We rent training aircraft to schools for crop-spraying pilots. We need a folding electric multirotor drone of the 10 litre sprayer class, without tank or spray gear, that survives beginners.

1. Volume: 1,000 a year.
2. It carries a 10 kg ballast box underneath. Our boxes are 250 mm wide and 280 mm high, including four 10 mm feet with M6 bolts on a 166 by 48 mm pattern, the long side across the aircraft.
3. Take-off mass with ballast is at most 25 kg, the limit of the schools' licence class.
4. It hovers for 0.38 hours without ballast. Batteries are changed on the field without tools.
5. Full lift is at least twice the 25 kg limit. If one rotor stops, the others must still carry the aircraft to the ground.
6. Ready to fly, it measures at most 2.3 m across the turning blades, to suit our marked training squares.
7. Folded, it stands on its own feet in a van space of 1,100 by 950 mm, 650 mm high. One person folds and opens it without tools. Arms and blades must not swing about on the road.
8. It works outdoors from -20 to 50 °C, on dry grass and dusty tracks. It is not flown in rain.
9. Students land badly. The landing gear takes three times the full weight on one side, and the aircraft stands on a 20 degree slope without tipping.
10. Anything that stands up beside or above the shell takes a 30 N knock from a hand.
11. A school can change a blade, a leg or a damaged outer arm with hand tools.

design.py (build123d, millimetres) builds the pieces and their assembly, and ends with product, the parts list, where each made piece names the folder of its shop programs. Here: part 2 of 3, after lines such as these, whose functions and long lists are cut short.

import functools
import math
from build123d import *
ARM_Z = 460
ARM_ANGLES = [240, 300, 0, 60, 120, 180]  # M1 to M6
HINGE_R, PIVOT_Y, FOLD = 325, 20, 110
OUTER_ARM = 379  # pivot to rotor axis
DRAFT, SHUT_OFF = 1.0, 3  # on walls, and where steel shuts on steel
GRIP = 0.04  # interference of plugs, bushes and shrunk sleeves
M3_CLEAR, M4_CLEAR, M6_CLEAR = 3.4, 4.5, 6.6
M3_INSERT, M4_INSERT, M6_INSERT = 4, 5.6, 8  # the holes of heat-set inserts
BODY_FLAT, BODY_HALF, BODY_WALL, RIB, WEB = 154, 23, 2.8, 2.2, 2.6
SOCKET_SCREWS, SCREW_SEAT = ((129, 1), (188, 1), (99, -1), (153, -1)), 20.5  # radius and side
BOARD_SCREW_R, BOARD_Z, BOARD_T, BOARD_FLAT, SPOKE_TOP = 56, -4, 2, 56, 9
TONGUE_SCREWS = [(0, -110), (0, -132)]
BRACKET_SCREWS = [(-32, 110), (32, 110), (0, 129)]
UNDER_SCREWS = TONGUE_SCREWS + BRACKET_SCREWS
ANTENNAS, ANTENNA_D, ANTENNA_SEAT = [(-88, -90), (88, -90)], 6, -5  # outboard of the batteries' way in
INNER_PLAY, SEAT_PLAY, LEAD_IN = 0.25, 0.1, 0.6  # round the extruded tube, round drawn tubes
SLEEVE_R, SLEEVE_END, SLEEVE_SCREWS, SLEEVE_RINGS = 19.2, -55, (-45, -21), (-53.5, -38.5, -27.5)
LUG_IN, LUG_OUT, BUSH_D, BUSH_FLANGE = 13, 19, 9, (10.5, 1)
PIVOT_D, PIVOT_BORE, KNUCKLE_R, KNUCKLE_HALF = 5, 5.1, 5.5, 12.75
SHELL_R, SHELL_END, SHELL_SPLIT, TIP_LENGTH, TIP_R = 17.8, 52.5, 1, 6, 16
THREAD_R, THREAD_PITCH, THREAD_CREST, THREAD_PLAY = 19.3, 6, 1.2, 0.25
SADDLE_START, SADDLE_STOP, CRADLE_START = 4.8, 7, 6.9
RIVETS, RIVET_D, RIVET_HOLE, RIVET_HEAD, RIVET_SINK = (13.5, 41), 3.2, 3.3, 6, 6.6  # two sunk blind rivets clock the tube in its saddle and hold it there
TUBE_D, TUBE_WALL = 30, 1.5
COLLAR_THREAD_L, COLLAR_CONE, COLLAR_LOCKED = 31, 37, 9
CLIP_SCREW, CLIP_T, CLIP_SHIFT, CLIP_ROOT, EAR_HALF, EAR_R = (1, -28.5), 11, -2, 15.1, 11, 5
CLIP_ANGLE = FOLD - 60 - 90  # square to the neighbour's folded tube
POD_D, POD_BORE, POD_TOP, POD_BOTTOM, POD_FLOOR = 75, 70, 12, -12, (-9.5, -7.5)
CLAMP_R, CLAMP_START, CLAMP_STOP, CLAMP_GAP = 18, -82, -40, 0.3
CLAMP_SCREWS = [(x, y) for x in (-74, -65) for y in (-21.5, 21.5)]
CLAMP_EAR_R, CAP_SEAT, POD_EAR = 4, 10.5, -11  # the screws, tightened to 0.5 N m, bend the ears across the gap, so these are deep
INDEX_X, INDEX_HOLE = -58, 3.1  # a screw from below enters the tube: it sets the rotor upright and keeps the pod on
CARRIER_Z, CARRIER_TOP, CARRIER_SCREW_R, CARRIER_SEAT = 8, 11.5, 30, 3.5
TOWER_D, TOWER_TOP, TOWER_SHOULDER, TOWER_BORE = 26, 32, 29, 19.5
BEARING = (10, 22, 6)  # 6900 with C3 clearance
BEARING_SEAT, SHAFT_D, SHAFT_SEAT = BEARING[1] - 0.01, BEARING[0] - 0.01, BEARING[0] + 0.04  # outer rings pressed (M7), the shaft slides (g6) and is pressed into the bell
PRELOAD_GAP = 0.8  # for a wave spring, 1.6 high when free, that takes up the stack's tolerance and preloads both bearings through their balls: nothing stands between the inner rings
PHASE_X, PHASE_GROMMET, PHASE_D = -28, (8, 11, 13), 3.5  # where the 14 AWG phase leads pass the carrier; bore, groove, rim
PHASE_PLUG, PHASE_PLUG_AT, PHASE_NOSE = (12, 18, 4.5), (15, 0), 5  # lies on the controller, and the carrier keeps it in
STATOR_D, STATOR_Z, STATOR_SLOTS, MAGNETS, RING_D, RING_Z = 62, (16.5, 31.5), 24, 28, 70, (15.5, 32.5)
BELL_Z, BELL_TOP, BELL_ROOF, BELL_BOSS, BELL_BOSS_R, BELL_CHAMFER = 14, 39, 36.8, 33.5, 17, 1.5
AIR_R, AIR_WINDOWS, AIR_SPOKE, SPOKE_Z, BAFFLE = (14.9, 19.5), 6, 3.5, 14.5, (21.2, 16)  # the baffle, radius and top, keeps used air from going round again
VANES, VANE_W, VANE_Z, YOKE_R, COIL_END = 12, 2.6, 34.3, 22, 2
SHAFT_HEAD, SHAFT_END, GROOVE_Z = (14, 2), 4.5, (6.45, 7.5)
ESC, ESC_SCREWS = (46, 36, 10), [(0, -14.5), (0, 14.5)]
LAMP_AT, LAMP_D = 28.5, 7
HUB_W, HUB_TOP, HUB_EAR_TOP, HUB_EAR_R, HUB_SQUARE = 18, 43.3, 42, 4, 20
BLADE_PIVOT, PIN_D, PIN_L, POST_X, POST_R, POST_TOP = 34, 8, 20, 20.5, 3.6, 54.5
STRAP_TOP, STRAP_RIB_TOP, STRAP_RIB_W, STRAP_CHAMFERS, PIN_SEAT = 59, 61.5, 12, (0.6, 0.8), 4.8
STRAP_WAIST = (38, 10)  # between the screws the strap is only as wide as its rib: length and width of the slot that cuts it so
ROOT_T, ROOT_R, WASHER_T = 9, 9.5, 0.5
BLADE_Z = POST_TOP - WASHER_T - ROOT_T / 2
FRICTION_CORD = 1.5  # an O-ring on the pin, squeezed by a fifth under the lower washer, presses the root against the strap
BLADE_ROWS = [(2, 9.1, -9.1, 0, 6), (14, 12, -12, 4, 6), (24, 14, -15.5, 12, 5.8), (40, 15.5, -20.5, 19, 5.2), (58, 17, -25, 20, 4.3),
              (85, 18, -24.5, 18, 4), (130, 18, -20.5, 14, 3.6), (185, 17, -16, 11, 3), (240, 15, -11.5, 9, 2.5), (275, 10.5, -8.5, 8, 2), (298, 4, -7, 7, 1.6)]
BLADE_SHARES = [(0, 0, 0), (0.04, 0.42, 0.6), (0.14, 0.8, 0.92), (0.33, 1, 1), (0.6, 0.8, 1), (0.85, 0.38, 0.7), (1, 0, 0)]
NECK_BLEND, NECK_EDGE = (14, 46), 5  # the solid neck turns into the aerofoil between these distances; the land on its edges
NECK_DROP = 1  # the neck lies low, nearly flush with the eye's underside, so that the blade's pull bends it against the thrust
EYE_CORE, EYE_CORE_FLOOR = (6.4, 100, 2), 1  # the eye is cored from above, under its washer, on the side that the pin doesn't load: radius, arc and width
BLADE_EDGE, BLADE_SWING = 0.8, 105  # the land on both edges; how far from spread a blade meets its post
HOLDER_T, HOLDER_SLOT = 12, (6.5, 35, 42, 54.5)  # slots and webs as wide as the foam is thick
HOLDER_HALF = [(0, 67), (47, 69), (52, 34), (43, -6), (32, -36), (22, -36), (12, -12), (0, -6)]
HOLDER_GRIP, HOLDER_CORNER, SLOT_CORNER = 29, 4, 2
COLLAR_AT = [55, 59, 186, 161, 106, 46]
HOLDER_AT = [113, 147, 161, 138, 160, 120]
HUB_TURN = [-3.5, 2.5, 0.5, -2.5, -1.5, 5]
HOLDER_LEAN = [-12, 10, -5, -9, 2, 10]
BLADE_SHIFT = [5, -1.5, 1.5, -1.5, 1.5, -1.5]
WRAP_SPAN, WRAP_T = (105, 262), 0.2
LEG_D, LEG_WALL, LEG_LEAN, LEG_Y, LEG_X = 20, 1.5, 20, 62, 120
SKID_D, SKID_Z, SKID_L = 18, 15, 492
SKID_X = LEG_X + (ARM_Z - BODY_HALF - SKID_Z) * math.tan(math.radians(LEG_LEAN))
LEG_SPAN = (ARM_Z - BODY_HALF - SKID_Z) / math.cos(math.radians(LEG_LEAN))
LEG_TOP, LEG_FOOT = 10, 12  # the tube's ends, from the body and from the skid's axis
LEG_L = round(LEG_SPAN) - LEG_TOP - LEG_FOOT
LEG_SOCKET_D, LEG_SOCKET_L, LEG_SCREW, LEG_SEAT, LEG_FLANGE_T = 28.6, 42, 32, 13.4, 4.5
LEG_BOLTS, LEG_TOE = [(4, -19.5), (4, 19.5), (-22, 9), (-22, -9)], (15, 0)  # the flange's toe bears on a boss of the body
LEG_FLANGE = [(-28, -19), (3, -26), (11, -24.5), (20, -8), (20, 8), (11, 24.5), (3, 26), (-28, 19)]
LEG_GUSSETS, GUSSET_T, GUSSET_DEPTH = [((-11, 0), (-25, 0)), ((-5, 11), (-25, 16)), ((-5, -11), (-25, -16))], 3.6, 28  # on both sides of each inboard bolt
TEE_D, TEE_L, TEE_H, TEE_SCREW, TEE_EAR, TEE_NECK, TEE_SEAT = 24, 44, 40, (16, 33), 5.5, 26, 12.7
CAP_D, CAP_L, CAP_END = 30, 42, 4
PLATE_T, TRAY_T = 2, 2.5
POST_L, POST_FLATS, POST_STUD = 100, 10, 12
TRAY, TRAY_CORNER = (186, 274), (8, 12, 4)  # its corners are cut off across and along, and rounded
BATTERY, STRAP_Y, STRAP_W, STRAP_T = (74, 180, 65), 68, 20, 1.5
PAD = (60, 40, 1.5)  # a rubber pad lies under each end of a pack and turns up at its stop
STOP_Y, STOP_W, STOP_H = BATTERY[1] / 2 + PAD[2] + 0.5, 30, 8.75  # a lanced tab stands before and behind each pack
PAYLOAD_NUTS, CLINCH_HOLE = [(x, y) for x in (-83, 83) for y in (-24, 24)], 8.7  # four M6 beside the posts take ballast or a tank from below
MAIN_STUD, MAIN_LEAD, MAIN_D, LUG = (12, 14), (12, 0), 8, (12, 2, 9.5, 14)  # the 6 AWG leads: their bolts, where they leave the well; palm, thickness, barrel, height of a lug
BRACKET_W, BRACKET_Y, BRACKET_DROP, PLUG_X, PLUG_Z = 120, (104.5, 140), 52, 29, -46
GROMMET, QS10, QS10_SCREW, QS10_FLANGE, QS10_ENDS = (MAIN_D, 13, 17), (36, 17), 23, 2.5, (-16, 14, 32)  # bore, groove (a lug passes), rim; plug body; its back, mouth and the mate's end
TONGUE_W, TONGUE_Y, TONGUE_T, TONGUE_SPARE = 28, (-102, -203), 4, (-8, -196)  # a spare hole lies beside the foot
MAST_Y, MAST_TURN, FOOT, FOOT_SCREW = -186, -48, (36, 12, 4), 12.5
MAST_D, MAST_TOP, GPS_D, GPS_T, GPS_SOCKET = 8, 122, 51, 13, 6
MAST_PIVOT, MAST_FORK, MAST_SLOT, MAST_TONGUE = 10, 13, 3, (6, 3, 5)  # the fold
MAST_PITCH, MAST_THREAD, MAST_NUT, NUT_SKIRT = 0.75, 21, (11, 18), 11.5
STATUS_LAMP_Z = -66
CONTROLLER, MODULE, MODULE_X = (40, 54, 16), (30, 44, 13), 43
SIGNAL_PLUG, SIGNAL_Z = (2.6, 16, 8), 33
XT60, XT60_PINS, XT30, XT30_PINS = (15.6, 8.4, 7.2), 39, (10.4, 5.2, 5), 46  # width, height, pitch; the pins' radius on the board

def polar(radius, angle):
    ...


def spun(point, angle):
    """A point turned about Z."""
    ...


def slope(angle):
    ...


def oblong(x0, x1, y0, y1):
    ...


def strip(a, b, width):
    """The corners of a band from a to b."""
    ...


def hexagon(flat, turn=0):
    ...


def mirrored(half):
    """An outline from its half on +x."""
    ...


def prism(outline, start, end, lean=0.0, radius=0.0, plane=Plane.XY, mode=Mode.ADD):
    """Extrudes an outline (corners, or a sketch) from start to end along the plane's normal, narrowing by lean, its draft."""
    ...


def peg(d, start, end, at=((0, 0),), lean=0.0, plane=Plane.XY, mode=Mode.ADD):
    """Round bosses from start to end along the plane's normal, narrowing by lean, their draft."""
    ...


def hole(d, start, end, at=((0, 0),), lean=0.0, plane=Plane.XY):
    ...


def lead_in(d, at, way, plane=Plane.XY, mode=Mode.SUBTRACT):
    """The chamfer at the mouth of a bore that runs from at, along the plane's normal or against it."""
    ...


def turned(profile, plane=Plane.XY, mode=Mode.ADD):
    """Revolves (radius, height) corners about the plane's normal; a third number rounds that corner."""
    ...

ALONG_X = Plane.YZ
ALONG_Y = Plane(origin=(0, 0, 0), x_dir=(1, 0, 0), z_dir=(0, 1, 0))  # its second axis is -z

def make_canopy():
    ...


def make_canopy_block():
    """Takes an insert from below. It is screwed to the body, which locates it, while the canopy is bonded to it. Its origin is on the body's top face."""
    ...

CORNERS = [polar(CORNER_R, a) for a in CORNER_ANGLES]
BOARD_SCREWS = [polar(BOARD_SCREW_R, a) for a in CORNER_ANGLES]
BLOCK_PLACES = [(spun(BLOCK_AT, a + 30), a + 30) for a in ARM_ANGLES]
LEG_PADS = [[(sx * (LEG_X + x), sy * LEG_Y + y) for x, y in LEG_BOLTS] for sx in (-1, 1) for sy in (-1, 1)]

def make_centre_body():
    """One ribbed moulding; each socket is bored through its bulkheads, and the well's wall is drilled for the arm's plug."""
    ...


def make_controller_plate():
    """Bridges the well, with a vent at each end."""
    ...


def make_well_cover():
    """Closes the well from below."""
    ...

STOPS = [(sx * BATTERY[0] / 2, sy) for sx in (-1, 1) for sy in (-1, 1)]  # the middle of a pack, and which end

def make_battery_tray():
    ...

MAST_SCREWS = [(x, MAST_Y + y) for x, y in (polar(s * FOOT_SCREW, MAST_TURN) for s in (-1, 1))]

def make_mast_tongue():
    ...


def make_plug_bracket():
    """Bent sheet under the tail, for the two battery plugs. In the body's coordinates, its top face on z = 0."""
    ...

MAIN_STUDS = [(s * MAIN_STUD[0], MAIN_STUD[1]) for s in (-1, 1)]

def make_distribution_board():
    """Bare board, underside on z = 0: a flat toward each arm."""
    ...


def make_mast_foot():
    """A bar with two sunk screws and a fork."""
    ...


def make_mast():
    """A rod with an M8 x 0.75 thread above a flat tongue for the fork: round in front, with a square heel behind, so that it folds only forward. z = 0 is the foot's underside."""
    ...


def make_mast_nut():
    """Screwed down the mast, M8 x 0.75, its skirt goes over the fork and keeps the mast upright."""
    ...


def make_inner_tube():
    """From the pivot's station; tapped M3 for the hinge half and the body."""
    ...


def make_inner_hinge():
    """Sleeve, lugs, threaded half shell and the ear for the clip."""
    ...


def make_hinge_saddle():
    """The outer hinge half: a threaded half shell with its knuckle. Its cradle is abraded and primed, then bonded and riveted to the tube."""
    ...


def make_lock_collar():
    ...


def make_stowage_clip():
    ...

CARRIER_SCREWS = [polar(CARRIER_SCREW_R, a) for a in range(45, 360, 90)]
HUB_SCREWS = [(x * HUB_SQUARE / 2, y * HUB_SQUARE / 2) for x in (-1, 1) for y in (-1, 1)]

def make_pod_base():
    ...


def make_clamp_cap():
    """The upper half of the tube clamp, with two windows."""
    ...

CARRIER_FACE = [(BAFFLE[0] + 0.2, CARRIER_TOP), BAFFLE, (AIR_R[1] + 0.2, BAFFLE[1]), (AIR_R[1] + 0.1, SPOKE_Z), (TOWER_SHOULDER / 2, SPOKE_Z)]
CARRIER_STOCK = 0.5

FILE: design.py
def carrier_profile():
    seat, width = BEARING_SEAT, BEARING[2]
    return [(seat / 2 + 0.3, CARRIER_Z), (POD_BORE / 2 - 0.35, CARRIER_Z), (POD_BORE / 2 - 0.05, CARRIER_Z + 0.3), (POD_BORE / 2 - 0.05, CARRIER_TOP), *CARRIER_FACE,
            (TOWER_SHOULDER / 2 - 0.2, STATOR_Z[0]), (TOWER_D / 2 - 0.02, STATOR_Z[0]), (TOWER_D / 2 - 0.02, TOWER_TOP - 0.4), (TOWER_D / 2 - 0.42, TOWER_TOP), (seat / 2 + 0.3, TOWER_TOP), (seat / 2, TOWER_TOP - 0.3),
            (seat / 2, TOWER_TOP - width), (TOWER_BORE / 2, TOWER_TOP - width), (TOWER_BORE / 2, CARRIER_Z + width), (seat / 2, CARRIER_Z + width), (seat / 2, CARRIER_Z + 0.3)]


def air_windows(start, end, lean=0.0):
    """Cuts the ring of windows that lead the cooling air up round the tower."""
    with BuildSketch(mode=Mode.PRIVATE) as windows:
        Circle(AIR_R[1])
        Circle(AIR_R[0], mode=Mode.SUBTRACT)
        with PolarLocations(sum(AIR_R) / 2, AIR_WINDOWS):
            Rectangle(10, AIR_SPOKE, mode=Mode.SUBTRACT)
        fillet(windows.vertices(), 1.2)
    for window in windows.faces():
        prism(window, start, end, lean, mode=Mode.SUBTRACT)


def make_stator_carrier():
    """Closes the pod; its tower holds both bearings and the stator, and stands on six spokes."""
    with BuildPart() as carrier:
        turned(carrier_profile())
        air_windows(CARRIER_Z - CARRIER_STOCK, SPOKE_Z, 2)
        hole(3, CARRIER_Z, CARRIER_TOP, CARRIER_SCREWS)
        hole(PHASE_GROMMET[1], CARRIER_Z, CARRIER_TOP, [(PHASE_X, 0)])
    return carrier.part


BELL_SPIGOT = TOWER_TOP + PRELOAD_GAP
BELL_RECESS = [(RING_D / 2 - 2.5, RING_Z[1]), (RING_D / 2 - 3, BELL_ROOF, 2), (BELL_BOSS_R + 2, BELL_ROOF, 2), (BELL_BOSS_R, BELL_BOSS, 2), (7.5, BELL_BOSS), (6.8, BELL_SPIGOT)]  # left as forged


def fan_vanes():
    """Straight, so that one bell serves both directions."""
    with PolarLocations(0, VANES):
        prism(oblong(BELL_BOSS_R - 1, RING_D / 2 - 1.5, -VANE_W / 2 - 0.3, VANE_W / 2 + 0.3), BELL_ROOF + 0.5, VANE_Z, 7)


def make_motor_bell():
    """A cup for the magnet ring, with a boss for the shaft and the hub's screws, and a fan under its roof."""
    r, shaft = POD_D / 2, BEARING[0] / 2
    with BuildPart() as bell:
        turned([(shaft + 0.3, BELL_TOP), (r - BELL_CHAMFER, BELL_TOP), (r, BELL_TOP - BELL_CHAMFER), (r, BELL_Z), (RING_D / 2 + 0.4, BELL_Z), (RING_D / 2, BELL_Z + 0.4), (RING_D / 2, RING_Z[1]),
                *BELL_RECESS, (shaft, BELL_SPIGOT), (shaft, BELL_TOP - 0.3)])
        fan_vanes()
        hole(3, BELL_TOP, BELL_BOSS, HUB_SCREWS)
    return bell.part


def shaft_profile():
    """The head centres the hub; the seat under it is pressed into the bell; DIN 6799 groove at the foot."""
    r, head, top = SHAFT_D / 2, SHAFT_HEAD[0] / 2 - 0.02, BELL_TOP + SHAFT_HEAD[1]
    return [(0, SHAFT_END), (r - 0.5, SHAFT_END), (r, SHAFT_END + 0.5), (r, GROOVE_Z[0]), (4, GROOVE_Z[0]), (4, GROOVE_Z[1]), (r, GROOVE_Z[1]), (r, TOWER_TOP + 0.2), (SHAFT_SEAT / 2, BELL_SPIGOT - 0.1), (SHAFT_SEAT / 2, BELL_TOP),
            (head, BELL_TOP), (head, top - 0.4), (head - 0.4, top), (0, top)]


def make_motor_shaft():
    with BuildPart() as shaft:
        turned(shaft_profile())
    return shaft.part


# ---- Propeller

PIVOTS = [(-BLADE_PIVOT, 0), (BLADE_PIVOT, 0)]
POSTS = [(-POST_X, 0), (POST_X, 0)]


def bar_sketch(width=HUB_W):
    with BuildSketch(mode=Mode.PRIVATE) as bar:
        SlotCenterToCenter(2 * BLADE_PIVOT, width)
    return bar.sketch


def hub_sketch():
    """The bar with its four ears, blended for the cutter."""
    with BuildSketch(mode=Mode.PRIVATE) as base:
        add(bar_sketch())
        with Locations(*HUB_SCREWS):
            Circle(HUB_EAR_R)
        fillet(base.vertices().filter_by(lambda v: abs(v.X) < 20 and abs(abs(v.Y) - HUB_W / 2) < 0.01), 3.2)
    return base.sketch


def make_propeller_hub():
    """Low in the middle, with a post and a blade seat at each end."""
    with BuildPart() as hub:
        prism(hub_sketch(), BELL_TOP, HUB_EAR_TOP)
        prism(bar_sketch(), HUB_EAR_TOP, HUB_TOP)
        prism(oblong(POST_R - POST_X + 0.4, POST_X - POST_R - 0.4, -HUB_W, HUB_W), HUB_EAR_TOP, HUB_TOP, mode=Mode.SUBTRACT)
        peg(2 * POST_R, HUB_TOP, POST_TOP, POSTS)
        hole(SHAFT_HEAD[0], BELL_TOP, HUB_EAR_TOP)
        hole(3.2, BELL_TOP, HUB_EAR_TOP, HUB_SCREWS)
        hole(PIN_D, BELL_TOP, HUB_TOP, PIVOTS)
        hole(4, BELL_TOP, POST_TOP, POSTS)
    return hub.part


def make_hub_strap():
    """Its underside holds the upper ends of the blade pins."""
    with BuildPart() as strap:
        prism(bar_sketch(), POST_TOP, STRAP_TOP)
        chamfer(strap.edges().group_by(Axis.Z)[-1], STRAP_CHAMFERS[1])
        prism(bar_sketch(STRAP_RIB_W), STRAP_TOP, STRAP_RIB_TOP)
        chamfer(strap.edges().group_by(Axis.Z)[-1], STRAP_CHAMFERS[0])
        with BuildSketch(Plane.XY.offset(POST_TOP)):
            with GridLocations(0, STRAP_RIB_W + STRAP_WAIST[1], 1, 2):
                SlotOverall(*STRAP_WAIST)
        extrude(amount=STRAP_TOP - POST_TOP, mode=Mode.SUBTRACT)
        hole(PIN_D + 0.1, POST_TOP, POST_TOP + PIN_SEAT, PIVOTS)
        hole(M4_CLEAR, POST_TOP, STRAP_RIB_TOP, POSTS)
    return strap.part


def neck_share(s):
    """1 in the neck, 0 in the aerofoil."""
    return min(max((NECK_BLEND[1] - s) / (NECK_BLEND[1] - NECK_BLEND[0]), 0), 1)


def chord_ends(row, hand):
    """Middle of the leading and of the trailing edge."""
    s, lead, trail, pitch, _ = row
    return [Vector(s, hand * y, y * slope(pitch) - NECK_DROP * neck_share(s)) for y in (lead, trail)]


def aerofoil(row, hand):
    """A section with a full back and a nearly flat face, between two narrow lands; toward the root it fills out into a flat bar."""
    lead, trail = chord_ends(row, hand)
    neck = neck_share(row[0])
    land = BLADE_EDGE + neck * (NECK_EDGE - BLADE_EDGE)
    fat = row[4] - land
    back = 0.85 - 0.35 * neck
    shares = [(u, slim + neck * (full - slim)) for u, slim, full in BLADE_SHARES]
    sides = [[lead + (trail - lead) * u + Vector(0, 0, way * (land / 2 + fat * part * h)) for u, h in shares] for way, part in ((1, back), (-1, 1 - back))]
    upper, lower = (Edge.make_spline(side, parameters=[math.sqrt(u) for u, _ in shares]) for side in sides)
    return Wire([upper, Edge.make_line(sides[0][-1], sides[1][-1]), lower, Edge.make_line(sides[1][0], sides[0][0])])


@functools.cache
def blade(hand):
    """Along X from its pivot, mid-height on z = 0; hand 1 turns anticlockwise."""
    with BuildPart() as made:
        add(Solid.make_loft([aerofoil(row, hand) for row in BLADE_ROWS]))
        for s in (-1, 1):
            peg(2 * ROOT_R, -NECK_DROP, s * ROOT_T / 2, lean=1.5)
        hole(PIN_D + 0.15, -ROOT_T, ROOT_T)
        radius, arc, width = EYE_CORE
        with BuildSketch(mode=Mode.PRIVATE) as core:
            SlotArc(CenterArc((0, 0), radius, -arc / 2, arc, mode=Mode.PRIVATE), width)
        prism(core.sketch, ROOT_T / 2, EYE_CORE_FLOOR, 3, mode=Mode.SUBTRACT)
    return made.part


def make_blade_anticlockwise():
    return blade(1)


def make_blade_clockwise():
    return blade(-1)


def make_blade_holder():
    """Flat, about the tube's axis: a keyhole that grips the tube, and a slot for each blade."""
    x0, x1, z0, z1 = HOLDER_SLOT
    with BuildPart() as holder:
        with BuildSketch() as face:
            Polygon(*mirrored(HOLDER_HALF), align=None)
            fillet(face.vertices().filter_by(lambda v: abs(v.X) > 20), HOLDER_CORNER)
            Circle(HOLDER_GRIP / 2, mode=Mode.SUBTRACT)
            with Locations(*[(s * (x0 + x1) / 2, (z0 + z1) / 2) for s in (-1, 1)]):
                RectangleRounded(x1 - x0, z1 - z0, SLOT_CORNER, mode=Mode.SUBTRACT)
        extrude(amount=HOLDER_T)
    return holder.part


# ---- Landing gear

FLANGE_PLANE = Plane(origin=(0, 0, 0), x_dir=(math.cos(math.radians(LEG_LEAN)), 0, -math.sin(math.radians(LEG_LEAN))), z_dir=(math.sin(math.radians(LEG_LEAN)), 0, math.cos(math.radians(LEG_LEAN))))


@functools.cache
def leg_socket_moulding():
    """The leg runs down -z; the flange leans by the leg's angle, and three gussets tie its inboard bolts to the tube."""
    with BuildPart() as socket:
        peg(LEG_SOCKET_D, 8, -LEG_SOCKET_L, lean=0.8)
        flat = LEG_SEAT + (8 + LEG_SCREW) * slope(0.8)  # for the bolt's head and nut
        prism(oblong(-LEG_D, LEG_D, -flat, flat), 8, -LEG_SOCKET_L, 0.8, mode=Mode.INTERSECT)
        with BuildPart(mode=Mode.PRIVATE) as gussets:
            for a, b in LEG_GUSSETS:
                prism(strip(a, b, GUSSET_T), 10, -GUSSET_DEPTH, 0.6)
            prism([(-27, -12), (-27, -3), (-9, GUSSET_DEPTH), (0, GUSSET_DEPTH), (0, -12)], -30, 30, plane=ALONG_Y, mode=Mode.INTERSECT)
        add(gussets.part)
        prism(oblong(-40, 40, -40, 40), 0, 30, plane=FLANGE_PLANE, mode=Mode.SUBTRACT)
        prism(LEG_FLANGE, 0, -LEG_FLANGE_T, LEG_LEAN + 2, 4, FLANGE_PLANE)
        hole(LEG_D - 0.2, -LEG_SOCKET_L, -LEG_TOP, lean=0.6)
        lead_in(LEG_D + SEAT_PLAY, -LEG_SOCKET_L, 1)
        hole(LEG_D + 1.8, 10, -LEG_TOP, lean=5)
    return socket.part


def make_leg_socket():
    with BuildPart() as socket:
        add(leg_socket_moulding())
        r = (LEG_D + SEAT_PLAY) / 2
        turned([(0, -LEG_SOCKET_L), (r, -LEG_SOCKET_L), (r, -LEG_TOP), (0, r * slope(31) - LEG_TOP)], mode=Mode.SUBTRACT)
        hole(M4_CLEAR, 0, -LEG_FLANGE_T, LEG_BOLTS, plane=FLANGE_PLANE)
        hole(M3_CLEAR, -LEG_D, LEG_D, [(0, LEG_SCREW)], plane=ALONG_Y)
    return socket.part


def make_leg():
    """From its top end down -z, with a cross hole for the socket's bolt."""
    with BuildPart() as leg:
        turned(oblong(LEG_D / 2 - LEG_WALL, LEG_D / 2, -LEG_L, 0))
        hole(3.2, -LEG_D, LEG_D, [(0, LEG_SCREW - LEG_TOP)], plane=ALONG_Y)
    return leg.part


def make_skid():
    """Along Y, with a cross hole under each tee."""
    with BuildPart() as skid:
        turned(oblong(SKID_D / 2 - LEG_WALL, SKID_D / 2, -SKID_L / 2, SKID_L / 2), ALONG_Y)
        hole(3.2, -SKID_D, SKID_D, [(s * LEG_Y, 0) for s in (-1, 1)], plane=ALONG_X)
    return skid.part


def tee_slide(mode=Mode.ADD):
    """The leg's bore with a drain under it, and the slit."""
    turned([(0, TEE_H), (LEG_D / 2 + LEAD_IN, TEE_H), (LEG_D / 2, TEE_H - LEAD_IN), (LEG_D / 2, LEG_FOOT), (0, LEG_FOOT)], mode=mode)
    peg(SKID_D - 0.8, LEG_FOOT, 0, lean=DRAFT, mode=mode)
    prism(oblong(5, 25, -1.3, 1.3), TEE_H, LEG_FOOT + 6, 0.6, mode=mode)


@functools.cache
def tee_moulding():
    """The skid runs along Y, the leg up Z; a slit and two ears on +x clamp the leg."""
    with BuildPart() as tee:
        peg(TEE_NECK, 0, TEE_H)
        for s in (-1, 1):
            turned([(0, 0), (TEE_NECK / 2 + 0.3, 0), (TEE_NECK / 2 + 0.2, s * 6), (TEE_D / 2, s * 14), (TEE_D / 2 - 0.2, s * TEE_L / 2), (0, s * TEE_L / 2)], ALONG_Y)
            prism(oblong(9, TEE_SCREW[0] + 4.5, -TEE_SCREW[1] - 4.5, -TEE_SCREW[1] + 4.5), 0, s * TEE_EAR, 1, 2, ALONG_Y)
        for s in (-1, 1):
            prism([(s * TEE_SEAT, 0), (s * (TEE_SEAT - 0.15), 12), (s * TEE_D, 0), (s * (TEE_SEAT - 0.15), -12)], -4.5, 4.5, mode=Mode.SUBTRACT)  # flats for the bolt's head and nut
            hole(SKID_D - 0.2, s * TEE_L / 2, 0, lean=0.6, plane=ALONG_Y)
            lead_in(SKID_D + SEAT_PLAY, s * TEE_L / 2, -s, ALONG_Y)
        tee_slide(Mode.SUBTRACT)
        hole(3.2, -6, 6, [(TEE_SCREW[0], -TEE_SCREW[1])], plane=ALONG_Y)
    return tee.part


def make_skid_tee():
    with BuildPart() as tee:
        add(tee_moulding())
        hole(SKID_D + SEAT_PLAY, -TEE_L, TEE_L, plane=ALONG_Y)
        hole(M3_CLEAR, -TEE_NECK, TEE_NECK, plane=ALONG_X)
    return tee.part


def make_skid_cap():
    """A rubber foot with three grooves; z = 0 is where the skid ends inside it."""
    r, end = CAP_D / 2, CAP_L - CAP_END
    grooves = [p for z in (-29, -19, -9) for p in ((r, z - 1.6), (r - 1.2, z - 0.6), (r - 1.2, z + 0.6), (r, z + 1.6))]
    with BuildPart() as cap:
        turned([(SKID_D / 2 - 0.2, 0), (SKID_D / 2 - 0.2, 1 - end), (SKID_D / 2 + 0.5, -end), (r - 1.5, -end), (r, 1.5 - end), *grooves, (r, CAP_END - 4), (r - 1.2, CAP_END - 1.2), (r - 4, CAP_END), (0, CAP_END), (0, 0)])
    return cap.part


# ---- Bought pieces


def cap_screw(d, length):
    """ISO 4762, with its hexagon socket."""
    head, key = {3: (5.5, 2.5), 4: (7, 3), 5: (8.5, 4), 6: (10, 5)}[d]
    with BuildPart() as screw:
        turned([(0, -length), (0.38 * d, -length), (d / 2, 0.12 * d - length), (d / 2, 0), (head / 2, 0), (head / 2, 0.9 * d), (0.45 * head, d), (0, d)])
        prism(hexagon(key / 2), d, 0.45 * d, mode=Mode.SUBTRACT)
    return screw.part


def tapping_screw():
    with BuildPart() as screw:
        turned([(0, -9.5), (0.3, -9.5), (1.45, -7.2), (1.45, 0), (2.75, 0), (2.75, 1.4), (1.8, 2.4), (0, 2.4)])
    return screw.part


def lock_nut(d):
    """ISO 10511."""
    flats, body, height = {3: (5.5, 2.4, 4), 5: (8, 4.7, 6.2), 6: (10, 5.2, 7)}[d]
    with BuildPart() as nut:
        prism(hexagon(flats / 2), 0, body)
        peg(flats - 0.4, body, height, lean=15)
        hole(d, 0, height)
    return nut.part


def ring(bore, outside, start, end, plane=Plane.XY):
    """Inserts, bushes, washers, bearing rings, sleeves and tube."""
    with BuildPart() as made:
        turned(oblong(bore / 2, outside / 2, start, end), plane)
    return made.part


def pivot_bush():
    """Its flange stops in the lug's counterbore; its nose is chamfered."""
    bore, r, flange, under = (PIVOT_D + 0.05) / 2, (BUSH_D + GRIP) / 2, BUSH_FLANGE[0] / 2, LUG_OUT - BUSH_FLANGE[1]
    with BuildPart() as bush:
        turned([(bore, LUG_IN), (r - 0.5, LUG_IN), (r, LUG_IN + 0.5), (r, under), (flange, under), (flange, LUG_OUT), (bore + 0.3, LUG_OUT), (bore, LUG_OUT - 0.3)])
    return bush.part


def carbon_tube():
    """The outer tube, drilled in one jig for the saddle's rivets and the pod's index screw."""
    with BuildPart() as tube:
        turned(oblong(TUBE_D / 2 - TUBE_WALL, TUBE_D / 2, SADDLE_STOP, OUTER_ARM + CLAMP_STOP), ALONG_X)
        hole(RIVET_HOLE, 0, TUBE_D, [(x, 0) for x in RIVETS], plane=ALONG_Y)
        hole(INDEX_HOLE, 0, -TUBE_D, [(OUTER_ARM + INDEX_X, 0)])
    return tube.part


def blind_rivet():
    """As set; z = 0 is the tube's axis."""
    r, top, inside = RIVET_D / 2, SHELL_R - (RIVET_SINK - RIVET_HEAD) / 2, TUBE_D / 2 - TUBE_WALL - 0.1
    with BuildPart() as rivet:
        turned([(0, top - 1), (0.9, top - 1), (0.9, top), (RIVET_HEAD / 2, top), (r, top - RIVET_HEAD / 2 + r), (r, inside), (r + 0.7, inside - 0.3), (r + 0.7, inside - 1.4), (r - 0.3, inside - 3), (0, inside - 3)])
    return rivet.part


def clinch_nut():
    """M6; its body stands on z = 0."""
    with BuildPart() as nut:
        turned([(3, 4), (5.5, 4), (5.5, 0), (CLINCH_HOLE / 2, 0), (CLINCH_HOLE / 2, -0.9), (3, -0.9)])
    return nut.part


def dowel(d, length):
    with BuildPart() as pin:
        turned([(0, 0), (0.4 * d, 0), (d / 2, 0.1 * d), (d / 2, length - 0.1 * d), (0.4 * d, length), (0, length)])
    return pin.part


def o_ring(bore, cord):
    with BuildPart() as made:
        Torus((bore + cord) / 2, cord / 2)
    return made.part


def e_clip():
    with BuildPart() as clip:
        turned(oblong(4, 8, 0, 1))
        prism([(0, -3.3), (9, -4.4), (9, 4.4), (0, 3.3)], 0, 1, mode=Mode.SUBTRACT)
    return clip.part

def wound_stator():
    """Spoked hub, yoke, 24 teeth with their shoes, and a coil on each."""
    z0, z1 = STATOR_Z
    with BuildPart() as stator:
        with BuildSketch(Plane.XY.offset(z0)):
            Circle(STATOR_D / 2)
            Circle(STATOR_D / 2 - 1.2, mode=Mode.SUBTRACT)
            with PolarLocations(STATOR_D / 2, STATOR_SLOTS, 180 / STATOR_SLOTS):
                Rectangle(4, 1.8, mode=Mode.SUBTRACT)
            Circle(YOKE_R + 0.5)
            Circle(TOWER_D / 2, mode=Mode.SUBTRACT)
        extrude(amount=z1 - z0)
        with PolarLocations(0, STATOR_SLOTS):
            prism([(YOKE_R, -2.2), (STATOR_D / 2 - 1.1, -2.9), (STATOR_D / 2 - 1.1, 2.9), (YOKE_R, 2.2)], z0 - COIL_END, z1 + COIL_END)
        air_windows(z0, z1)
    return stator.part


def magnet_ring():
    """A steel ring with 28 magnets."""
    with BuildPart() as rotor:
        with BuildSketch(Plane.XY.offset(RING_Z[0])):
            Circle(RING_D / 2 - 0.02)
            Circle(RING_D / 2 - 1.6, mode=Mode.SUBTRACT)
            with PolarLocations(STATOR_D / 2 + 1.5, MAGNETS):
                Rectangle(2.2, 5.6)
        extrude(amount=RING_Z[1] - RING_Z[0])
    return rotor.part


def potted(size, radius, start=0.0):
    """A cased or potted module."""
    with BuildPart() as module:
        prism(oblong(-size[0] / 2, size[0] / 2, -size[1] / 2, size[1] / 2), start, start + size[2], radius=radius)
        chamfer(module.edges().group_by(Axis.Z)[-1], min(1, radius / 2))
    return module.part


ESC_TOP = POD_FLOOR[1] + ESC[2]


def phase_nose(grip):
    """The outline of the phase socket, keyed by two cut corners."""
    (x, y), w, half = PHASE_PLUG_AT, 3 + grip, PHASE_PLUG[1] / 2 - 1 + grip
    return [(x - w, y - half), (x + 1, y - half), (x + w, y - half + 2), (x + w, y + half - 2), (x + 1, y + half), (x - w, y + half)]


def speed_controller():
    """Its heat plate is screwed to the pod's floor over thermal paste."""
    with BuildPart() as esc:
        prism(mirrored([(ESC[0] / 2 - 12, -ESC[1] / 2), (ESC[0] / 2, -9), (ESC[0] / 2, 9), (ESC[0] / 2 - 12, ESC[1] / 2)]), POD_FLOOR[1], ESC_TOP, radius=2)
        hole(3, POD_FLOOR[1], ESC_TOP - 2, ESC_SCREWS)
        prism(phase_nose(0), ESC_TOP, ESC_TOP - PHASE_NOSE, mode=Mode.SUBTRACT)
    return esc.part


def phase_plug():
    (x, y), (w, length, height) = PHASE_PLUG_AT, PHASE_PLUG
    with BuildPart() as plug:
        prism(oblong(x - w / 2, x + w / 2, y - length / 2, y + length / 2), ESC_TOP, ESC_TOP + height, radius=1.5)
        prism(phase_nose(GRIP / 2), ESC_TOP, ESC_TOP - PHASE_NOSE)
    return plug.part


def pod_lamp():
    with BuildPart() as lamp:
        turned([(0, POD_BOTTOM + 0.5), (2, POD_BOTTOM + 0.9), (LAMP_D / 2, POD_FLOOR[0] - 0.3), (LAMP_D / 2, POD_FLOOR[1]), (LAMP_D / 2 + 1, POD_FLOOR[1]), (LAMP_D / 2 + 1, POD_FLOOR[1] + 2), (0, POD_FLOOR[1] + 2)])
    return lamp.part


def socket_and_plug(width, height, length, depth, grip):
    """A keyed pair along +x, on z = 0: the socket from x = 0, and the plug pushed home."""
    def nose(wall):
        return [(wall - width / 2, wall), (width / 2 - 2.5, wall), (width / 2 - wall, 2), (width / 2 - wall, height - 2), (width / 2 - 2.5, height - wall), (wall - width / 2, height - wall)]

    with BuildPart() as socket:
        prism(oblong(-width / 2, width / 2, 0, height), 0, length, plane=ALONG_X)
        prism(nose(1), length - depth, length, plane=ALONG_X, mode=Mode.SUBTRACT)
    with BuildPart() as plug:
        prism(oblong(-width / 2, width / 2, 0.2, height), length, length + grip, radius=1, plane=ALONG_X)
        prism(nose(1 - GRIP / 2), length - depth, length, plane=ALONG_X)
    return socket.part, plug.part


def battery_socket_and_plug():
    """QS10: the panel half, whose flange lies behind a panel that ends on x = 0, and the battery's half."""
    back, mouth, end = QS10_ENDS
    socket, plug = socket_and_plug(*QS10, mouth - back, 12, end - mouth)
    with BuildPart() as panel:
        add(Pos(back, 0, -QS10[1] / 2) * socket)
        chamfer(panel.edges().filter_by(Axis.X).filter_by(lambda e: abs(e.center().Y) > QS10[0] / 2 - 0.1), 0.5)
        prism(oblong(-QS10_SCREW - 4, QS10_SCREW + 4, -QS10[1] / 2 - 2, QS10[1] / 2 + 2), -PLATE_T, -PLATE_T - QS10_FLANGE, radius=2, plane=ALONG_X)
        hole(M3_CLEAR, -PLATE_T, -PLATE_T - QS10_FLANGE, [(s * QS10_SCREW, 0) for s in (-1, 1)], plane=ALONG_X)
    with BuildPart() as loose:
        add(Pos(back, 0, -QS10[1] / 2) * plug)
    return panel.part, loose.part


def cable_lug():
    """A crimped tube lug, bent square; its palm hangs under z = 0, with the bolt's hole on the origin."""
    palm, t, barrel, height = LUG
    reach = MAIN_LEAD[1] - MAIN_STUD[1]
    with BuildPart() as lug:
        prism(oblong(-palm / 2, palm / 2, reach - barrel / 2 - 1, palm / 2), 0, -t, radius=5)
        peg(barrel, -t, -height, [(0, reach)])
        hole(6.4, 0, -t)
    return lug.part


# x of each signal plug, and which end of the flight controller it is in: M1 to M6, status lamp, power module, satellite receiver, radio
SIGNAL_PORTS = [(-1.5, 1), (1.5, 1), (4.5, 1), (7.5, 1), (-7.5, 1), (-4.5, 1), (-14, 1), (6, -1), (0, -1), (-6, -1)]
PLATE_TOP = BODY_HALF + PLATE_T


def flight_controller():
    w, h = SIGNAL_PLUG[0] - GRIP, SIGNAL_PLUG[2] - GRIP
    with BuildPart() as unit:
        add(potted(CONTROLLER, 3))
        for x, end in SIGNAL_PORTS:
            prism(oblong(x - w / 2, x + w / 2, end * (CONTROLLER[1] / 2 - 6), end * CONTROLLER[1]), SIGNAL_Z - PLATE_TOP - h / 2, SIGNAL_Z - PLATE_TOP + h / 2, mode=Mode.SUBTRACT)
    return unit.part


def signal_plug():
    with BuildPart() as plug:
        Box(*SIGNAL_PLUG)
    return plug.part


def satellite_receiver():
    r, top = GPS_D / 2, GPS_T
    with BuildPart() as gps:
        turned([(MAST_D / 2 + 0.03, GPS_SOCKET), (MAST_D / 2 + 0.03, 0), (r - 3, 0), (r, 2.5), (r, top - 3), (r - 0.8, top - 1.2), (r - 2.6, top - 0.4), (0, top), (0, GPS_SOCKET)])
    return gps.part


def antenna():
    """Its soft barb snaps out under the body's boss."""
    r = ANTENNA_D / 2
    with BuildPart() as whip:
        turned([(0, WEB / 2 + 3), (r + 1, WEB / 2 + 3), (r + 1, WEB / 2), (r, WEB / 2), (r, ANTENNA_SEAT), (r + 0.5, ANTENNA_SEAT), (r - 0.1, ANTENNA_SEAT - 4), (r - 0.1, -20), (2, -70), (0, -71)])
    return whip.part


def grommet(sizes, wall):
    bore, groove, rim = (d / 2 for d in sizes)
    with BuildPart() as made:
        turned([(bore, -1.5), (rim, -1.5), (rim, 0), (groove, 0), (groove, wall), (rim, wall), (rim, wall + 1.5), (bore, wall + 1.5)])
    return made.part


def tray_post():
    """A hexagon spacer, M6 at both ends; z = 0 is its shoulder."""
    with BuildPart() as post:
        prism(hexagon(POST_FLATS / 2, 30), 0, -POST_L)
        peg(6, 0, POST_STUD)
        hole(6, -POST_L, POST_STUD - POST_L)
    return post.part


def battery_pad():
    """At the stop on +y; z = 0 is the tray's top."""
    width, length, t = PAD
    with BuildPart() as pad:
        prism([(STOP_Y - length, 0), (STOP_Y, 0), (STOP_Y, STOP_H), (STOP_Y - t, STOP_H), (STOP_Y - t, t), (STOP_Y - length, t)], -width / 2, width / 2, plane=ALONG_X)
    return pad.part


def battery_strap():
    """Round both batteries and through the tray; z = 0 is the tray's top."""
    x, top = BATTERY[0], PAD[2] + BATTERY[2]
    with BuildPart() as strap:
        with BuildSketch(Plane.XZ.offset(-STRAP_W / 2)):
            with Locations((0, (top - TRAY_T) / 2)):
                RectangleRounded(2 * (x + STRAP_T), top + TRAY_T + 2 * STRAP_T, STRAP_T + 0.5)
                RectangleRounded(2 * x, top + TRAY_T, 0.5, mode=Mode.SUBTRACT)
        extrude(amount=STRAP_W)
    return strap.part


def leg_wrap():
    """Grip tape, wound with overlapping turns; from the top of the leg."""
    start, turns = LEG_TOP - LEG_SOCKET_L - 0.5, 33
    pitch = (LEG_SPAN - LEG_SOCKET_L - TEE_H - 1.5) / turns
    with BuildPart() as wrap:
        turned([(LEG_D / 2, start), *(p for k in range(turns) for p in ((LEG_D / 2 + 1, start - k * pitch), (LEG_D / 2 + 1.6, start - (k + 0.85) * pitch))), (LEG_D / 2 + 1, start - turns * pitch), (LEG_D / 2, start - turns * pitch)])
    return wrap.part


# ---- Where things stand

ARMS = range(len(ARM_ANGLES))
CENTRE = Pos(0, 0, ARM_Z)
UNDER = ARM_Z - BODY_HALF
TRAY_TOP = UNDER - PLATE_T - POST_L
FLIP = Rot(180, 0, 0)
SPOKES = [Rot(0, 0, a) * CENTRE for a in ARM_ANGLES]
HINGES = [s * Pos(HINGE_R, 0, 0) for s in SPOKES]
OUTERS = [h * Pos(0, PIVOT_Y) * Rot(0, 0, FOLD) * Pos(0, -PIVOT_Y) for h in HINGES]
PODS = [o * Pos(OUTER_ARM, 0, 0) for o in OUTERS]
HUBS = [p * Rot(0, 0, 90 + turn) for p, turn in zip(PODS, HUB_TURN)]
CLIPS = [h * Pos(*CLIP_SCREW) * Rot(0, 0, CLIP_ANGLE) for h in HINGES]
COLLAR_TURNS = [360 * (u - COLLAR_LOCKED) / THREAD_PITCH for u in COLLAR_AT]
COLLARS = [o * Pos(u, 0, 0) * Rot(turn % 360, 0, 0) * ALONG_X.location for o, u, turn in zip(OUTERS, COLLAR_AT, COLLAR_TURNS)]
HOLDERS = [o * Pos(u, 0, 0) * Rot(lean, 0, 0) * ALONG_X.location for o, u, lean in zip(OUTERS, HOLDER_AT, HOLDER_LEAN)]
SIDES = (1, -1)


def stowed(k, side):
    """How far a blade is turned from its spread position, so that it runs through its slot."""
    x0, x1, z0, z1 = HOLDER_SLOT
    slot = spun((side * (x0 + x1) / 2, (z0 + z1) / 2), HOLDER_LEAN[k])[0] + BLADE_SHIFT[k]
    x, y = polar(side * BLADE_PIVOT, 90 + HUB_TURN[k])
    aim = math.degrees(math.atan2(slot - y, HOLDER_AT[k] + HOLDER_T / 2 - OUTER_ARM - x))
    return (aim - side * 90 - HUB_TURN[k] + 180) % 360 - 180


BLADES = [[HUBS[k] * Rot(0, 0, 90 - 90 * side) * Pos(BLADE_PIVOT, 0, BLADE_Z) * Rot(0, 0, stowed(k, side)) for side in SIDES] for k in ARMS]
LEG_SPOTS = [(-1, -1), (-1, 1), (1, -1), (1, 1)]
LEG_SOCKETS = [Pos(sx * LEG_X, sy * LEG_Y, UNDER) * Rot(0, 0, 90 - 90 * sx) * Rot(0, -LEG_LEAN, 0) for sx, sy in LEG_SPOTS]
LEGS = [s * Pos(0, 0, -LEG_TOP) for s in LEG_SOCKETS]
TEES = [s * Pos(0, 0, -LEG_SPAN) * Rot(0, 0, 180) for s in LEG_SOCKETS]  # their ears point inboard
SKIDS = [Pos(sx * SKID_X, 0, SKID_Z) * Rot(0, 0, 90 - 90 * sx) * Rot(0, -LEG_LEAN, 0) for sx in (-1, 1)]
MAST = Pos(0, MAST_Y, UNDER)
BOARD_TOP = [s * Pos(XT60_PINS - 2, 0, BOARD_Z) for s in SPOKES]
MODULE_OUTLET = CENTRE * Rot(0, 0, 90) * Pos(XT30_PINS - 2, 0, BOARD_Z)
BATTERY_PLUGS = [CENTRE * Pos(x, BRACKET_Y[1], PLUG_Z) * Rot(0, 0, 90) for x in (-PLUG_X, PLUG_X)]
ROUND_TUBE = [Rot(a, 0, 0) for a in (0, 180, 90, 270)]


def at(place, x=0.0, y=0.0, z=0.0):
    return [round(v, 3) for v in (place * Pos(x, y, z)).position]


def way(place, x=0.0, y=0.0, z=0.0):
    return [round(v, 6) for v in (place * Pos(x, y, z)).position - place.position]


if __name__ == "__main__":
    m3x8, m3x10, m3x12, m3x16, m3x30, m3x35 = (cap_screw(3, length) for length in (8, 10, 12, 16, 30, 35))
    m4x12, m5x45, m6x12 = cap_screw(4, 12), cap_screw(5, 45), cap_screw(6, 12)
    m3_nut, m5_nut, m6_nut, board_screw = lock_nut(3), lock_nut(5), lock_nut(6), tapping_screw()
    m3_insert, m4_insert, m6_insert = ring(3, M3_INSERT, -6, 0), ring(4, M4_INSERT, -8, 0), ring(6, M6_INSERT, -12.7, 0)
    block, inner_tube, inner_hinge, saddle, collar, clip = make_canopy_block(), make_inner_tube(), make_inner_hinge(), make_hinge_saddle(), make_lock_collar(), make_stowage_clip()
    pod, cap, carrier, bell, shaft = make_pod_base(), make_clamp_cap(), make_stator_carrier(), make_motor_bell(), make_motor_shaft()
    hub, strap, holder, blade_a, blade_c = make_propeller_hub(), make_hub_strap(), make_blade_holder(), make_blade_anticlockwise(), make_blade_clockwise()
    leg_socket, leg, tee, skid, skid_cap, wrap = make_leg_socket(), make_leg(), make_skid_tee(), make_skid(), make_skid_cap(), leg_wrap()
    bush, outer_tube, rivet, payload_nut, lug = pivot_bush(), carbon_tube(), blind_rivet(), clinch_nut(), cable_lug()
    sleeve = ring(TUBE_D - GRIP, TUBE_D + 2 * WRAP_T, *WRAP_SPAN, ALONG_X)
    stator, rotor, esc, lamp, circlip = wound_stator(), magnet_ring(), speed_controller(), pod_lamp(), e_clip()
    inner_ring, outer_ring, shim = ring(BEARING[0], 13.8, 0, BEARING[2]), ring(14.4, BEARING[1], 0, BEARING[2]), ring(10, 13, GROOVE_Z[1], CARRIER_Z)
    bearing_z, wave_spring, motor_plug = (CARRIER_Z, TOWER_TOP - BEARING[2]), ring(10.2, 13.4, TOWER_TOP, BELL_SPIGOT), phase_plug()
    pin, washer, friction_ring = dowel(PIN_D, PIN_L), ring(PIN_D + 0.2, 17, 0, WASHER_T), o_ring(PIN_D, FRICTION_CORD)
    washer_z = (BLADE_Z - ROOT_T / 2 - WASHER_T, POST_TOP - WASHER_T)
    xt60_socket, xt60_plug = socket_and_plug(*XT60[:2], 19, 8, 9)
    xt30_socket, xt30_plug = socket_and_plug(*XT30[:2], 14, 6, 7)
    qs10_socket, qs10_plug = battery_socket_and_plug()
    post, battery, belt, bung, whip, lead_plug = tray_post(), potted(BATTERY, 4), battery_strap(), grommet(GROMMET, PLATE_T), antenna(), signal_plug()
    phase_bung, rubber_pad = grommet(PHASE_GROMMET, CARRIER_TOP - CARRIER_Z), battery_pad()
    assembly = Compound(children=[
        CENTRE * make_centre_body(),  # Centre body-1
        CENTRE * make_canopy(),  # Canopy-1
        *[CENTRE * Pos(*p, BODY_HALF) * Rot(0, 0, a) * block for p, a in BLOCK_PLACES],  # Canopy block
        *[CENTRE * Pos(*p, BODY_HALF) * FLIP * m3_insert for p, _ in BLOCK_PLACES],  # Canopy insert
        *[CENTRE * Pos(*p, -WEB / 2) * FLIP * m3x30 for p, _ in BLOCK_PLACES],  # Canopy screw, nylon patch
        *[CENTRE * Pos(*p, BODY_HALF) * m3_insert for p in CORNERS],  # Plate insert
        *[Pos(*p, UNDER) * FLIP * m3_insert for p in UNDER_SCREWS],  # Bracket insert
        *[Pos(*p, UNDER) * FLIP * m4_insert for p in sum(LEG_PADS, [])],  # Leg insert
        *[Pos(*p, UNDER) * FLIP * m6_insert for p in CORNERS],  # Post insert
        CENTRE * Pos(0, 0, BOARD_Z - BOARD_T) * make_distribution_board(),  # Distribution board-1
        *[CENTRE * Pos(*p, BOARD_Z - BOARD_T) * FLIP * board_screw for p in BOARD_SCREWS],  # Board screw
        *[CENTRE * Pos(*p, BOARD_Z - BOARD_T) * lug for p in MAIN_STUDS],  # Cable lug
        *[CENTRE * Pos(*p, BOARD_Z) * m6x12 for p in MAIN_STUDS],  # Lug screw
        *[CENTRE * Pos(*p, BOARD_Z - BOARD_T - LUG[1]) * FLIP * m6_nut for p in MAIN_STUDS],  # Lug nut
        *[p * xt60_socket for p in BOARD_TOP],  # Arm socket
        *[p * xt60_plug for p in BOARD_TOP],  # Arm plug
        MODULE_OUTLET * xt30_socket,  # Module socket-1
        MODULE_OUTLET * xt30_plug,  # Module plug-1
        Pos(0, 0, UNDER - PLATE_T) * make_well_cover(),  # Well cover-1
        *[Pos(s * MAIN_LEAD[0], MAIN_LEAD[1], UNDER - PLATE_T) * bung for s in (-1, 1)],  # Grommet
        CENTRE * Pos(0, 0, BODY_HALF) * make_controller_plate(),  # Controller plate-1
        *[CENTRE * Pos(*p, PLATE_TOP) * m3x8 for p in CORNERS],  # Plate screw, thread lock
        CENTRE * Pos(0, 0, PLATE_TOP) * flight_controller(),  # Flight controller-1
        *[CENTRE * Pos(x, end * (CONTROLLER[1] / 2 - 6 + SIGNAL_PLUG[1] / 2), SIGNAL_Z) * lead_plug for x, end in SIGNAL_PORTS],  # Signal plug
        CENTRE * Pos(MODULE_X, 0, PLATE_TOP) * potted(MODULE, 2),  # Power module-1
        CENTRE * Pos(-MODULE_X, 0, PLATE_TOP) * potted(MODULE, 3),  # Radio receiver-1
        *[CENTRE * Pos(*p) * whip for p in ANTENNAS],  # Antenna
        Pos(0, 0, UNDER) * make_plug_bracket(),  # Plug bracket-1
        *[Pos(*p, UNDER - PLATE_T) * FLIP * m3x8 for p in BRACKET_SCREWS],  # Bracket screw, thread lock
        *[p * qs10_socket for p in BATTERY_PLUGS],  # Battery socket
        *[p * qs10_plug for p in BATTERY_PLUGS],  # Battery plug
        *[p * Pos(0, s * QS10_SCREW) * Rot(0, 90, 0) * m3x10 for p in BATTERY_PLUGS for s in (-1, 1)],  # Socket screw
        *[p * Pos(-PLATE_T - QS10_FLANGE, s * QS10_SCREW) * Rot(0, -90, 0) * m3_nut for p in BATTERY_PLUGS for s in (-1, 1)],  # Socket nut
        CENTRE * Pos(0, BRACKET_Y[1], STATUS_LAMP_Z) * ALONG_Y.location * potted((26, 11, 7), 3),  # Status lamp-1
        *[Pos(*p, UNDER - PLATE_T) * post for p in CORNERS],  # Tray post
        Pos(0, 0, TRAY_TOP - TRAY_T) * make_battery_tray(),  # Battery tray-1
        *[Pos(*p, TRAY_TOP - TRAY_T) * FLIP * m6x12 for p in CORNERS],  # Tray screw, thread lock
        *[Pos(*p, TRAY_TOP) * payload_nut for p in PAYLOAD_NUTS],  # Payload nut
        Pos(60, 7 - TRAY[1] / 2, TRAY_TOP) * potted((52, 9, 1.5), 1),  # Tray pad-1
        *[Location((middle, 0, TRAY_TOP), 90 - 90 * end) * rubber_pad for middle, end in STOPS],  # Battery pad
        *[Pos(s * BATTERY[0] / 2, 0, TRAY_TOP + PAD[2]) * battery for s in (-1, 1)],  # Battery
        *[Pos(0, s * STRAP_Y, TRAY_TOP) * belt for s in (-1, 1)],  # Battery strap
        Pos(0, 0, UNDER - TONGUE_T) * make_mast_tongue(),  # Mast tongue-1
        *[Pos(*p, UNDER - TONGUE_T) * FLIP * m3x10 for p in TONGUE_SCREWS],  # Tongue screw, thread lock
        MAST * Rot(0, 0, MAST_TURN) * make_mast_foot(),  # Mast foot-1
        *[Pos(*p, UNDER + FOOT[2] - 1.5) * m3x12 for p in MAST_SCREWS],  # Foot screw
        *[Pos(*p, UNDER - TONGUE_T) * FLIP * m3_nut for p in MAST_SCREWS],  # Foot nut
        MAST * make_mast(),  # Mast-1
        MAST * Pos(-3, 0, MAST_PIVOT) * Rot(0, 90, 0) * dowel(2 + GRIP, 6),  # Mast pin-1
        MAST * Pos(0, 0, FOOT[2]) * make_mast_nut(),  # Mast nut-1
        MAST * Pos(0, 0, MAST_TOP - GPS_SOCKET) * satellite_receiver(),  # Satellite receiver-1
        *[p * leg_socket for p in LEG_SOCKETS],  # Leg socket
        *[Pos(*p, UNDER - LEG_FLANGE_T) * FLIP * m4x12 for p in sum(LEG_PADS, [])],  # Leg bolt, thread lock
        *[p * leg for p in LEGS],  # Leg
        *[p * Pos(0, LEG_SEAT, -LEG_SCREW) * Rot(-90, 0, 0) * m3x35 for p in LEG_SOCKETS],  # Leg screw
        *[p * Pos(0, -LEG_SEAT, -LEG_SCREW) * Rot(90, 0, 0) * m3_nut for p in LEG_SOCKETS],  # Leg nut
        *[p * wrap for p in LEGS[:2]],  # Green wrap
        *[p * wrap for p in LEGS[2:]],  # Red wrap
        *[p * tee for p in TEES],  # Skid tee
        *[p * Pos(TEE_SCREW[0], TEE_EAR, TEE_SCREW[1]) * Rot(-90, 0, 0) * m3x16 for p in TEES],  # Tee screw
        *[p * Pos(TEE_SCREW[0], -TEE_EAR, TEE_SCREW[1]) * Rot(90, 0, 0) * m3_nut for p in TEES],  # Tee nut
        *[p * Pos(-TEE_SEAT, 0, 0) * Rot(0, -90, 0) * m3x30 for p in TEES],  # Skid screw
        *[p * Pos(TEE_SEAT, 0, 0) * Rot(0, 90, 0) * m3_nut for p in TEES],  # Skid nut
        *[p * skid for p in SKIDS],  # Skid
        *[p * turn * Pos(0, 0, SKID_L / 2) * skid_cap for p in SKIDS for turn in ROUND_TUBE[2:]],  # Skid cap
        *[h * inner_tube for h in HINGES],  # Inner tube
        *[s * ROUND_TUBE[side < 0] * Pos(r, 0, SCREW_SEAT) * m3x8 for s in SPOKES for r, side in SOCKET_SCREWS],  # Root screw, thread lock
        *[h * inner_hinge for h in HINGES],  # Inner hinge
        *[h * turn * Pos(x, 0, SCREW_SEAT) * m3x8 for h in HINGES for turn in ROUND_TUBE for x in SLEEVE_SCREWS],  # Sleeve screw, thread lock
        *[h * Pos(0, PIVOT_Y) * turn * bush for h in HINGES for turn in ROUND_TUBE[:2]],  # Pivot bush
        *[h * Pos(0, PIVOT_Y, LUG_OUT) * m5x45 for h in HINGES],  # Pivot screw
        *[h * Pos(0, PIVOT_Y, -LUG_OUT) * FLIP * m5_nut for h in HINGES],  # Pivot nut
        *[c * clip for c in CLIPS],  # Stowage clip
        *[c * Pos(0, 0, CLIP_ROOT) * m3x35 for c in CLIPS],  # Clip screw
        *[c * Pos(0, 0, -CLIP_ROOT) * FLIP * m3_nut for c in CLIPS],  # Clip nut
        *[o * saddle for o in OUTERS],  # Hinge saddle
        *[o * outer_tube for o in OUTERS],  # Outer tube
        *[o * Pos(x, 0, 0) * ALONG_Y.location * rivet for o in OUTERS for x in RIVETS],  # Saddle rivet
        *[o * sleeve for o in OUTERS[:2]],  # Red sleeve
        *[c * collar for c in COLLARS],  # Lock collar
        *[p * pod for p in PODS],  # Pod base
        *[p * cap for p in PODS],  # Clamp cap
        *[p * Pos(*s, CAP_SEAT) * m3x16 for p in PODS for s in CLAMP_SCREWS],  # Clamp screw, thread lock
        *[p * Pos(INDEX_X, 0, -SCREW_SEAT) * FLIP * m3x8 for p in PODS],  # Index screw, thread lock
        *[p * esc for p in PODS],  # Speed controller
        *[p * Pos(*s, POD_FLOOR[0]) * FLIP * m3x8 for p in PODS for s in ESC_SCREWS],  # Controller screw, thread lock
        *[p * motor_plug for p in PODS],  # Phase plug
        *[p * Pos(LAMP_AT, 0) * lamp for p in PODS],  # Pod lamp
        *[p * carrier for p in PODS],  # Stator carrier
        *[p * Pos(*s, CARRIER_SEAT) * FLIP * m3x8 for p in PODS for s in CARRIER_SCREWS],  # Carrier screw, thread lock
        *[p * Pos(PHASE_X, 0, CARRIER_Z) * phase_bung for p in PODS],  # Phase grommet
        *[p * stator for p in PODS],  # Motor stator
        *[p * Pos(0, 0, z) * outer_ring for p in PODS for z in bearing_z],  # Bearing outer ring
        *[h * Pos(0, 0, z) * inner_ring for h in HUBS for z in bearing_z],  # Bearing inner ring
        *[h * bell for h in HUBS],  # Motor bell
        *[h * rotor for h in HUBS],  # Motor rotor
        *[h * shaft for h in HUBS],  # Motor shaft
        *[h * wave_spring for h in HUBS],  # Shaft wave washer
        *[h * shim for h in HUBS],  # Shaft shim
        *[h * Pos(0, 0, GROOVE_Z[1] - 1) * circlip for h in HUBS],  # Shaft clip
        *[h * hub for h in HUBS],  # Propeller hub
        *[h * Pos(*s, HUB_EAR_TOP) * m3x8 for h in HUBS for s in HUB_SCREWS],  # Hub screw, thread lock
        *[h * Pos(*s, BELL_TOP) * pin for h in HUBS for s in PIVOTS[::-1]],  # Blade pin
        *[h * Pos(*s, (HUB_TOP + washer_z[0]) / 2) * friction_ring for h in HUBS for s in PIVOTS[::-1]],  # Blade friction ring
        *[h * Pos(*s, z) * washer for h in HUBS for z in washer_z for s in PIVOTS[::-1]],  # Blade washer
        *[b * blade_a for pair in BLADES[0::2] for b in pair],  # Blade anticlockwise
        *[b * blade_c for pair in BLADES[1::2] for b in pair],  # Blade clockwise
        *[h * strap for h in HUBS],  # Hub strap
        *[h * Pos(*s, STRAP_RIB_TOP) * m4x12 for h in HUBS for s in POSTS],  # Strap screw, thread lock
        *[h * holder for h in HOLDERS],  # Blade holder
    ])

    def copies(name, k=0, each=1):
        """The k-th set of a piece's copies."""
        return [f"{piece(name)}-{k * each + i + 1}" for i in range(each)]

    def one(name, k=0):
        return copies(name, k)[0]

    def made(folder, material, finish, **more):
        return {"folder": folder, "material": material, "finish": finish, **more}

    def unit(name, material, finish, grams, **more):
        return {"bought": name, "material": material, "finish": finish, "grams": grams, **more}

    def thread(male, d, pitch, a, b):
        return {"male": male, "d": d, "pitch": pitch, "from": list(a), "to": list(b)}

    def stainless(name):
        return {"bought": name, "finish": "stainless steel"}

    NYLON, ALLOY, SHEET, LAMINATE = "PA6-GF30", "aluminium 6061-T6", "aluminium 5052-H32", "phenolic laminate"
    BLACK, ANODISED, POWDER = "#1c1c1e plastic", "#202124 anodised", "#202124 paint"
    MOTOR = "frameless brushless outrunner motor 6215, 24 slots, 28 magnets, 180 rpm/V, 44.4 V 60 A, sensorless"
    pieces = {
        "Centre body": made("centre_body", NYLON, BLACK),
        "Canopy": made("canopy", "ASA", "#ecebe4 plastic"),
        "Canopy block": made("canopy_block", "ASA", "#ecebe4 plastic"),
        "Distribution board": made("distribution_board", "FR4", "black plastic"),
        "Well cover": made("well_cover", LAMINATE, BLACK),
        "Controller plate": made("controller_plate", LAMINATE, BLACK),
        "Battery tray": made("battery_tray", SHEET, "#2c2c2e anodised"),
        "Mast tongue": made("mast_tongue", SHEET, ANODISED),
        "Plug bracket": made("plug_bracket", SHEET, ANODISED),
        "Mast foot": made("mast_foot", ALLOY, "aluminium"),
        "Mast": made("mast", ALLOY, ANODISED, threads=[thread(True, MAST_D, MAST_PITCH, (0, 0, MAST_PIVOT + MAST_TONGUE[2]), (0, 0, MAST_PIVOT + MAST_TONGUE[2] + MAST_THREAD))]),
        "Mast nut": made("mast_nut", ALLOY, ANODISED, threads=[thread(False, MAST_D, MAST_PITCH, (0, 0, MAST_NUT[1]), (0, 0, NUT_SKIRT))]),
        "Leg socket": made("leg_socket", NYLON, BLACK),
        "Leg": made("leg", ALLOY, ANODISED),
        "Skid tee": made("skid_tee", NYLON, BLACK),
        "Skid": made("skid", ALLOY, ANODISED),
        "Skid cap": made("skid_cap", "rubber EPDM", "black rubber"),
        "Inner tube": made("inner_tube", ALLOY, ANODISED),
        "Inner hinge": made("inner_hinge", NYLON, BLACK),
        "Hinge saddle": made("hinge_saddle", NYLON, BLACK),
        "Lock collar": made("lock_collar", NYLON, BLACK),
        "Stowage clip": made("stowage_clip", NYLON, BLACK),
        "Pod base": made("pod_base", "aluminium A380", POWDER),
        "Clamp cap": made("clamp_cap", "aluminium A380", POWDER),
        "Stator carrier": made("stator_carrier", "aluminium A380", "aluminium"),
        "Motor bell": made("motor_bell", ALLOY, ANODISED),
        "Motor shaft": made("motor_shaft", "stainless steel 303", "stainless steel"),
        "Propeller hub": made("propeller_hub", ALLOY, ANODISED),
        "Hub strap": made("hub_strap", ALLOY, ANODISED),
        "Blade anticlockwise": made("blade_anticlockwise", NYLON, "#343537 plastic"),
        "Blade clockwise": made("blade_clockwise", NYLON, "#343537 plastic"),
        "Blade holder": made("blade_holder", "foam", "#252523 plastic"),
        "Outer tube": unit("roll-wrapped carbon fibre tube 30 x 27, cut to 332 and drilled", "carbon fibre", "#2a2a2a plastic", 69),
        "Red sleeve": unit("heat-shrink marking sleeve 30 x 0.2", "PET", "#e0243a plastic", 4),
        "Green wrap": unit("rubber grip tape 25 x 0.6, green", "rubber", "#2fbf5f plastic", 18),
        "Red wrap": unit("rubber grip tape 25 x 0.6, red", "rubber", "#e8382f plastic", 18),
        "Pivot bush": unit("flanged plain bush 5 x 9 x 6", "brass", "brass", 2),
        "Saddle rivet": unit("countersunk blind rivet 3.2 x 8", "stainless steel", "blackened steel", 0.5, set=True),
        "Motor stator": unit(MOTOR, "copper", "copper", 175),
        "Motor rotor": unit(MOTOR, "steel", "zinc steel", 85),
        "Speed controller": unit("potted field-oriented speed controller 12S 80 A with lamp output", "epoxy", "black plastic", 60,
                                 threads=[thread(False, 3, 0.5, (*p, POD_FLOOR[1]), (*p, ESC_TOP - 2)) for p in ESC_SCREWS]),
        "Phase plug": unit("keyed three-pole angle plug 60 A, 3.5 mm contacts", "PA6", "yellow plastic", 4),
        "Pod lamp": unit("LED navigation lamp 5 V 0.3 W", "PC", "clear", 1),
        "Bearing outer ring": {"bought": "BEARING 6900"},
        "Bearing inner ring": {"bought": "BEARING 6900"},
        "Shaft wave washer": unit("wave spring washer 10.2 x 13.4, 1.6 high when free, 25 N at 0.8", "stainless steel", "stainless steel", 0.1),
        "Shaft shim": unit("shim washer 10 x 13 x 0.5", "stainless steel", "stainless steel", 0.2),
        "Shaft clip": stainless("DIN6799 8"),
        "Blade pin": stainless("ISO2338 8x20"),
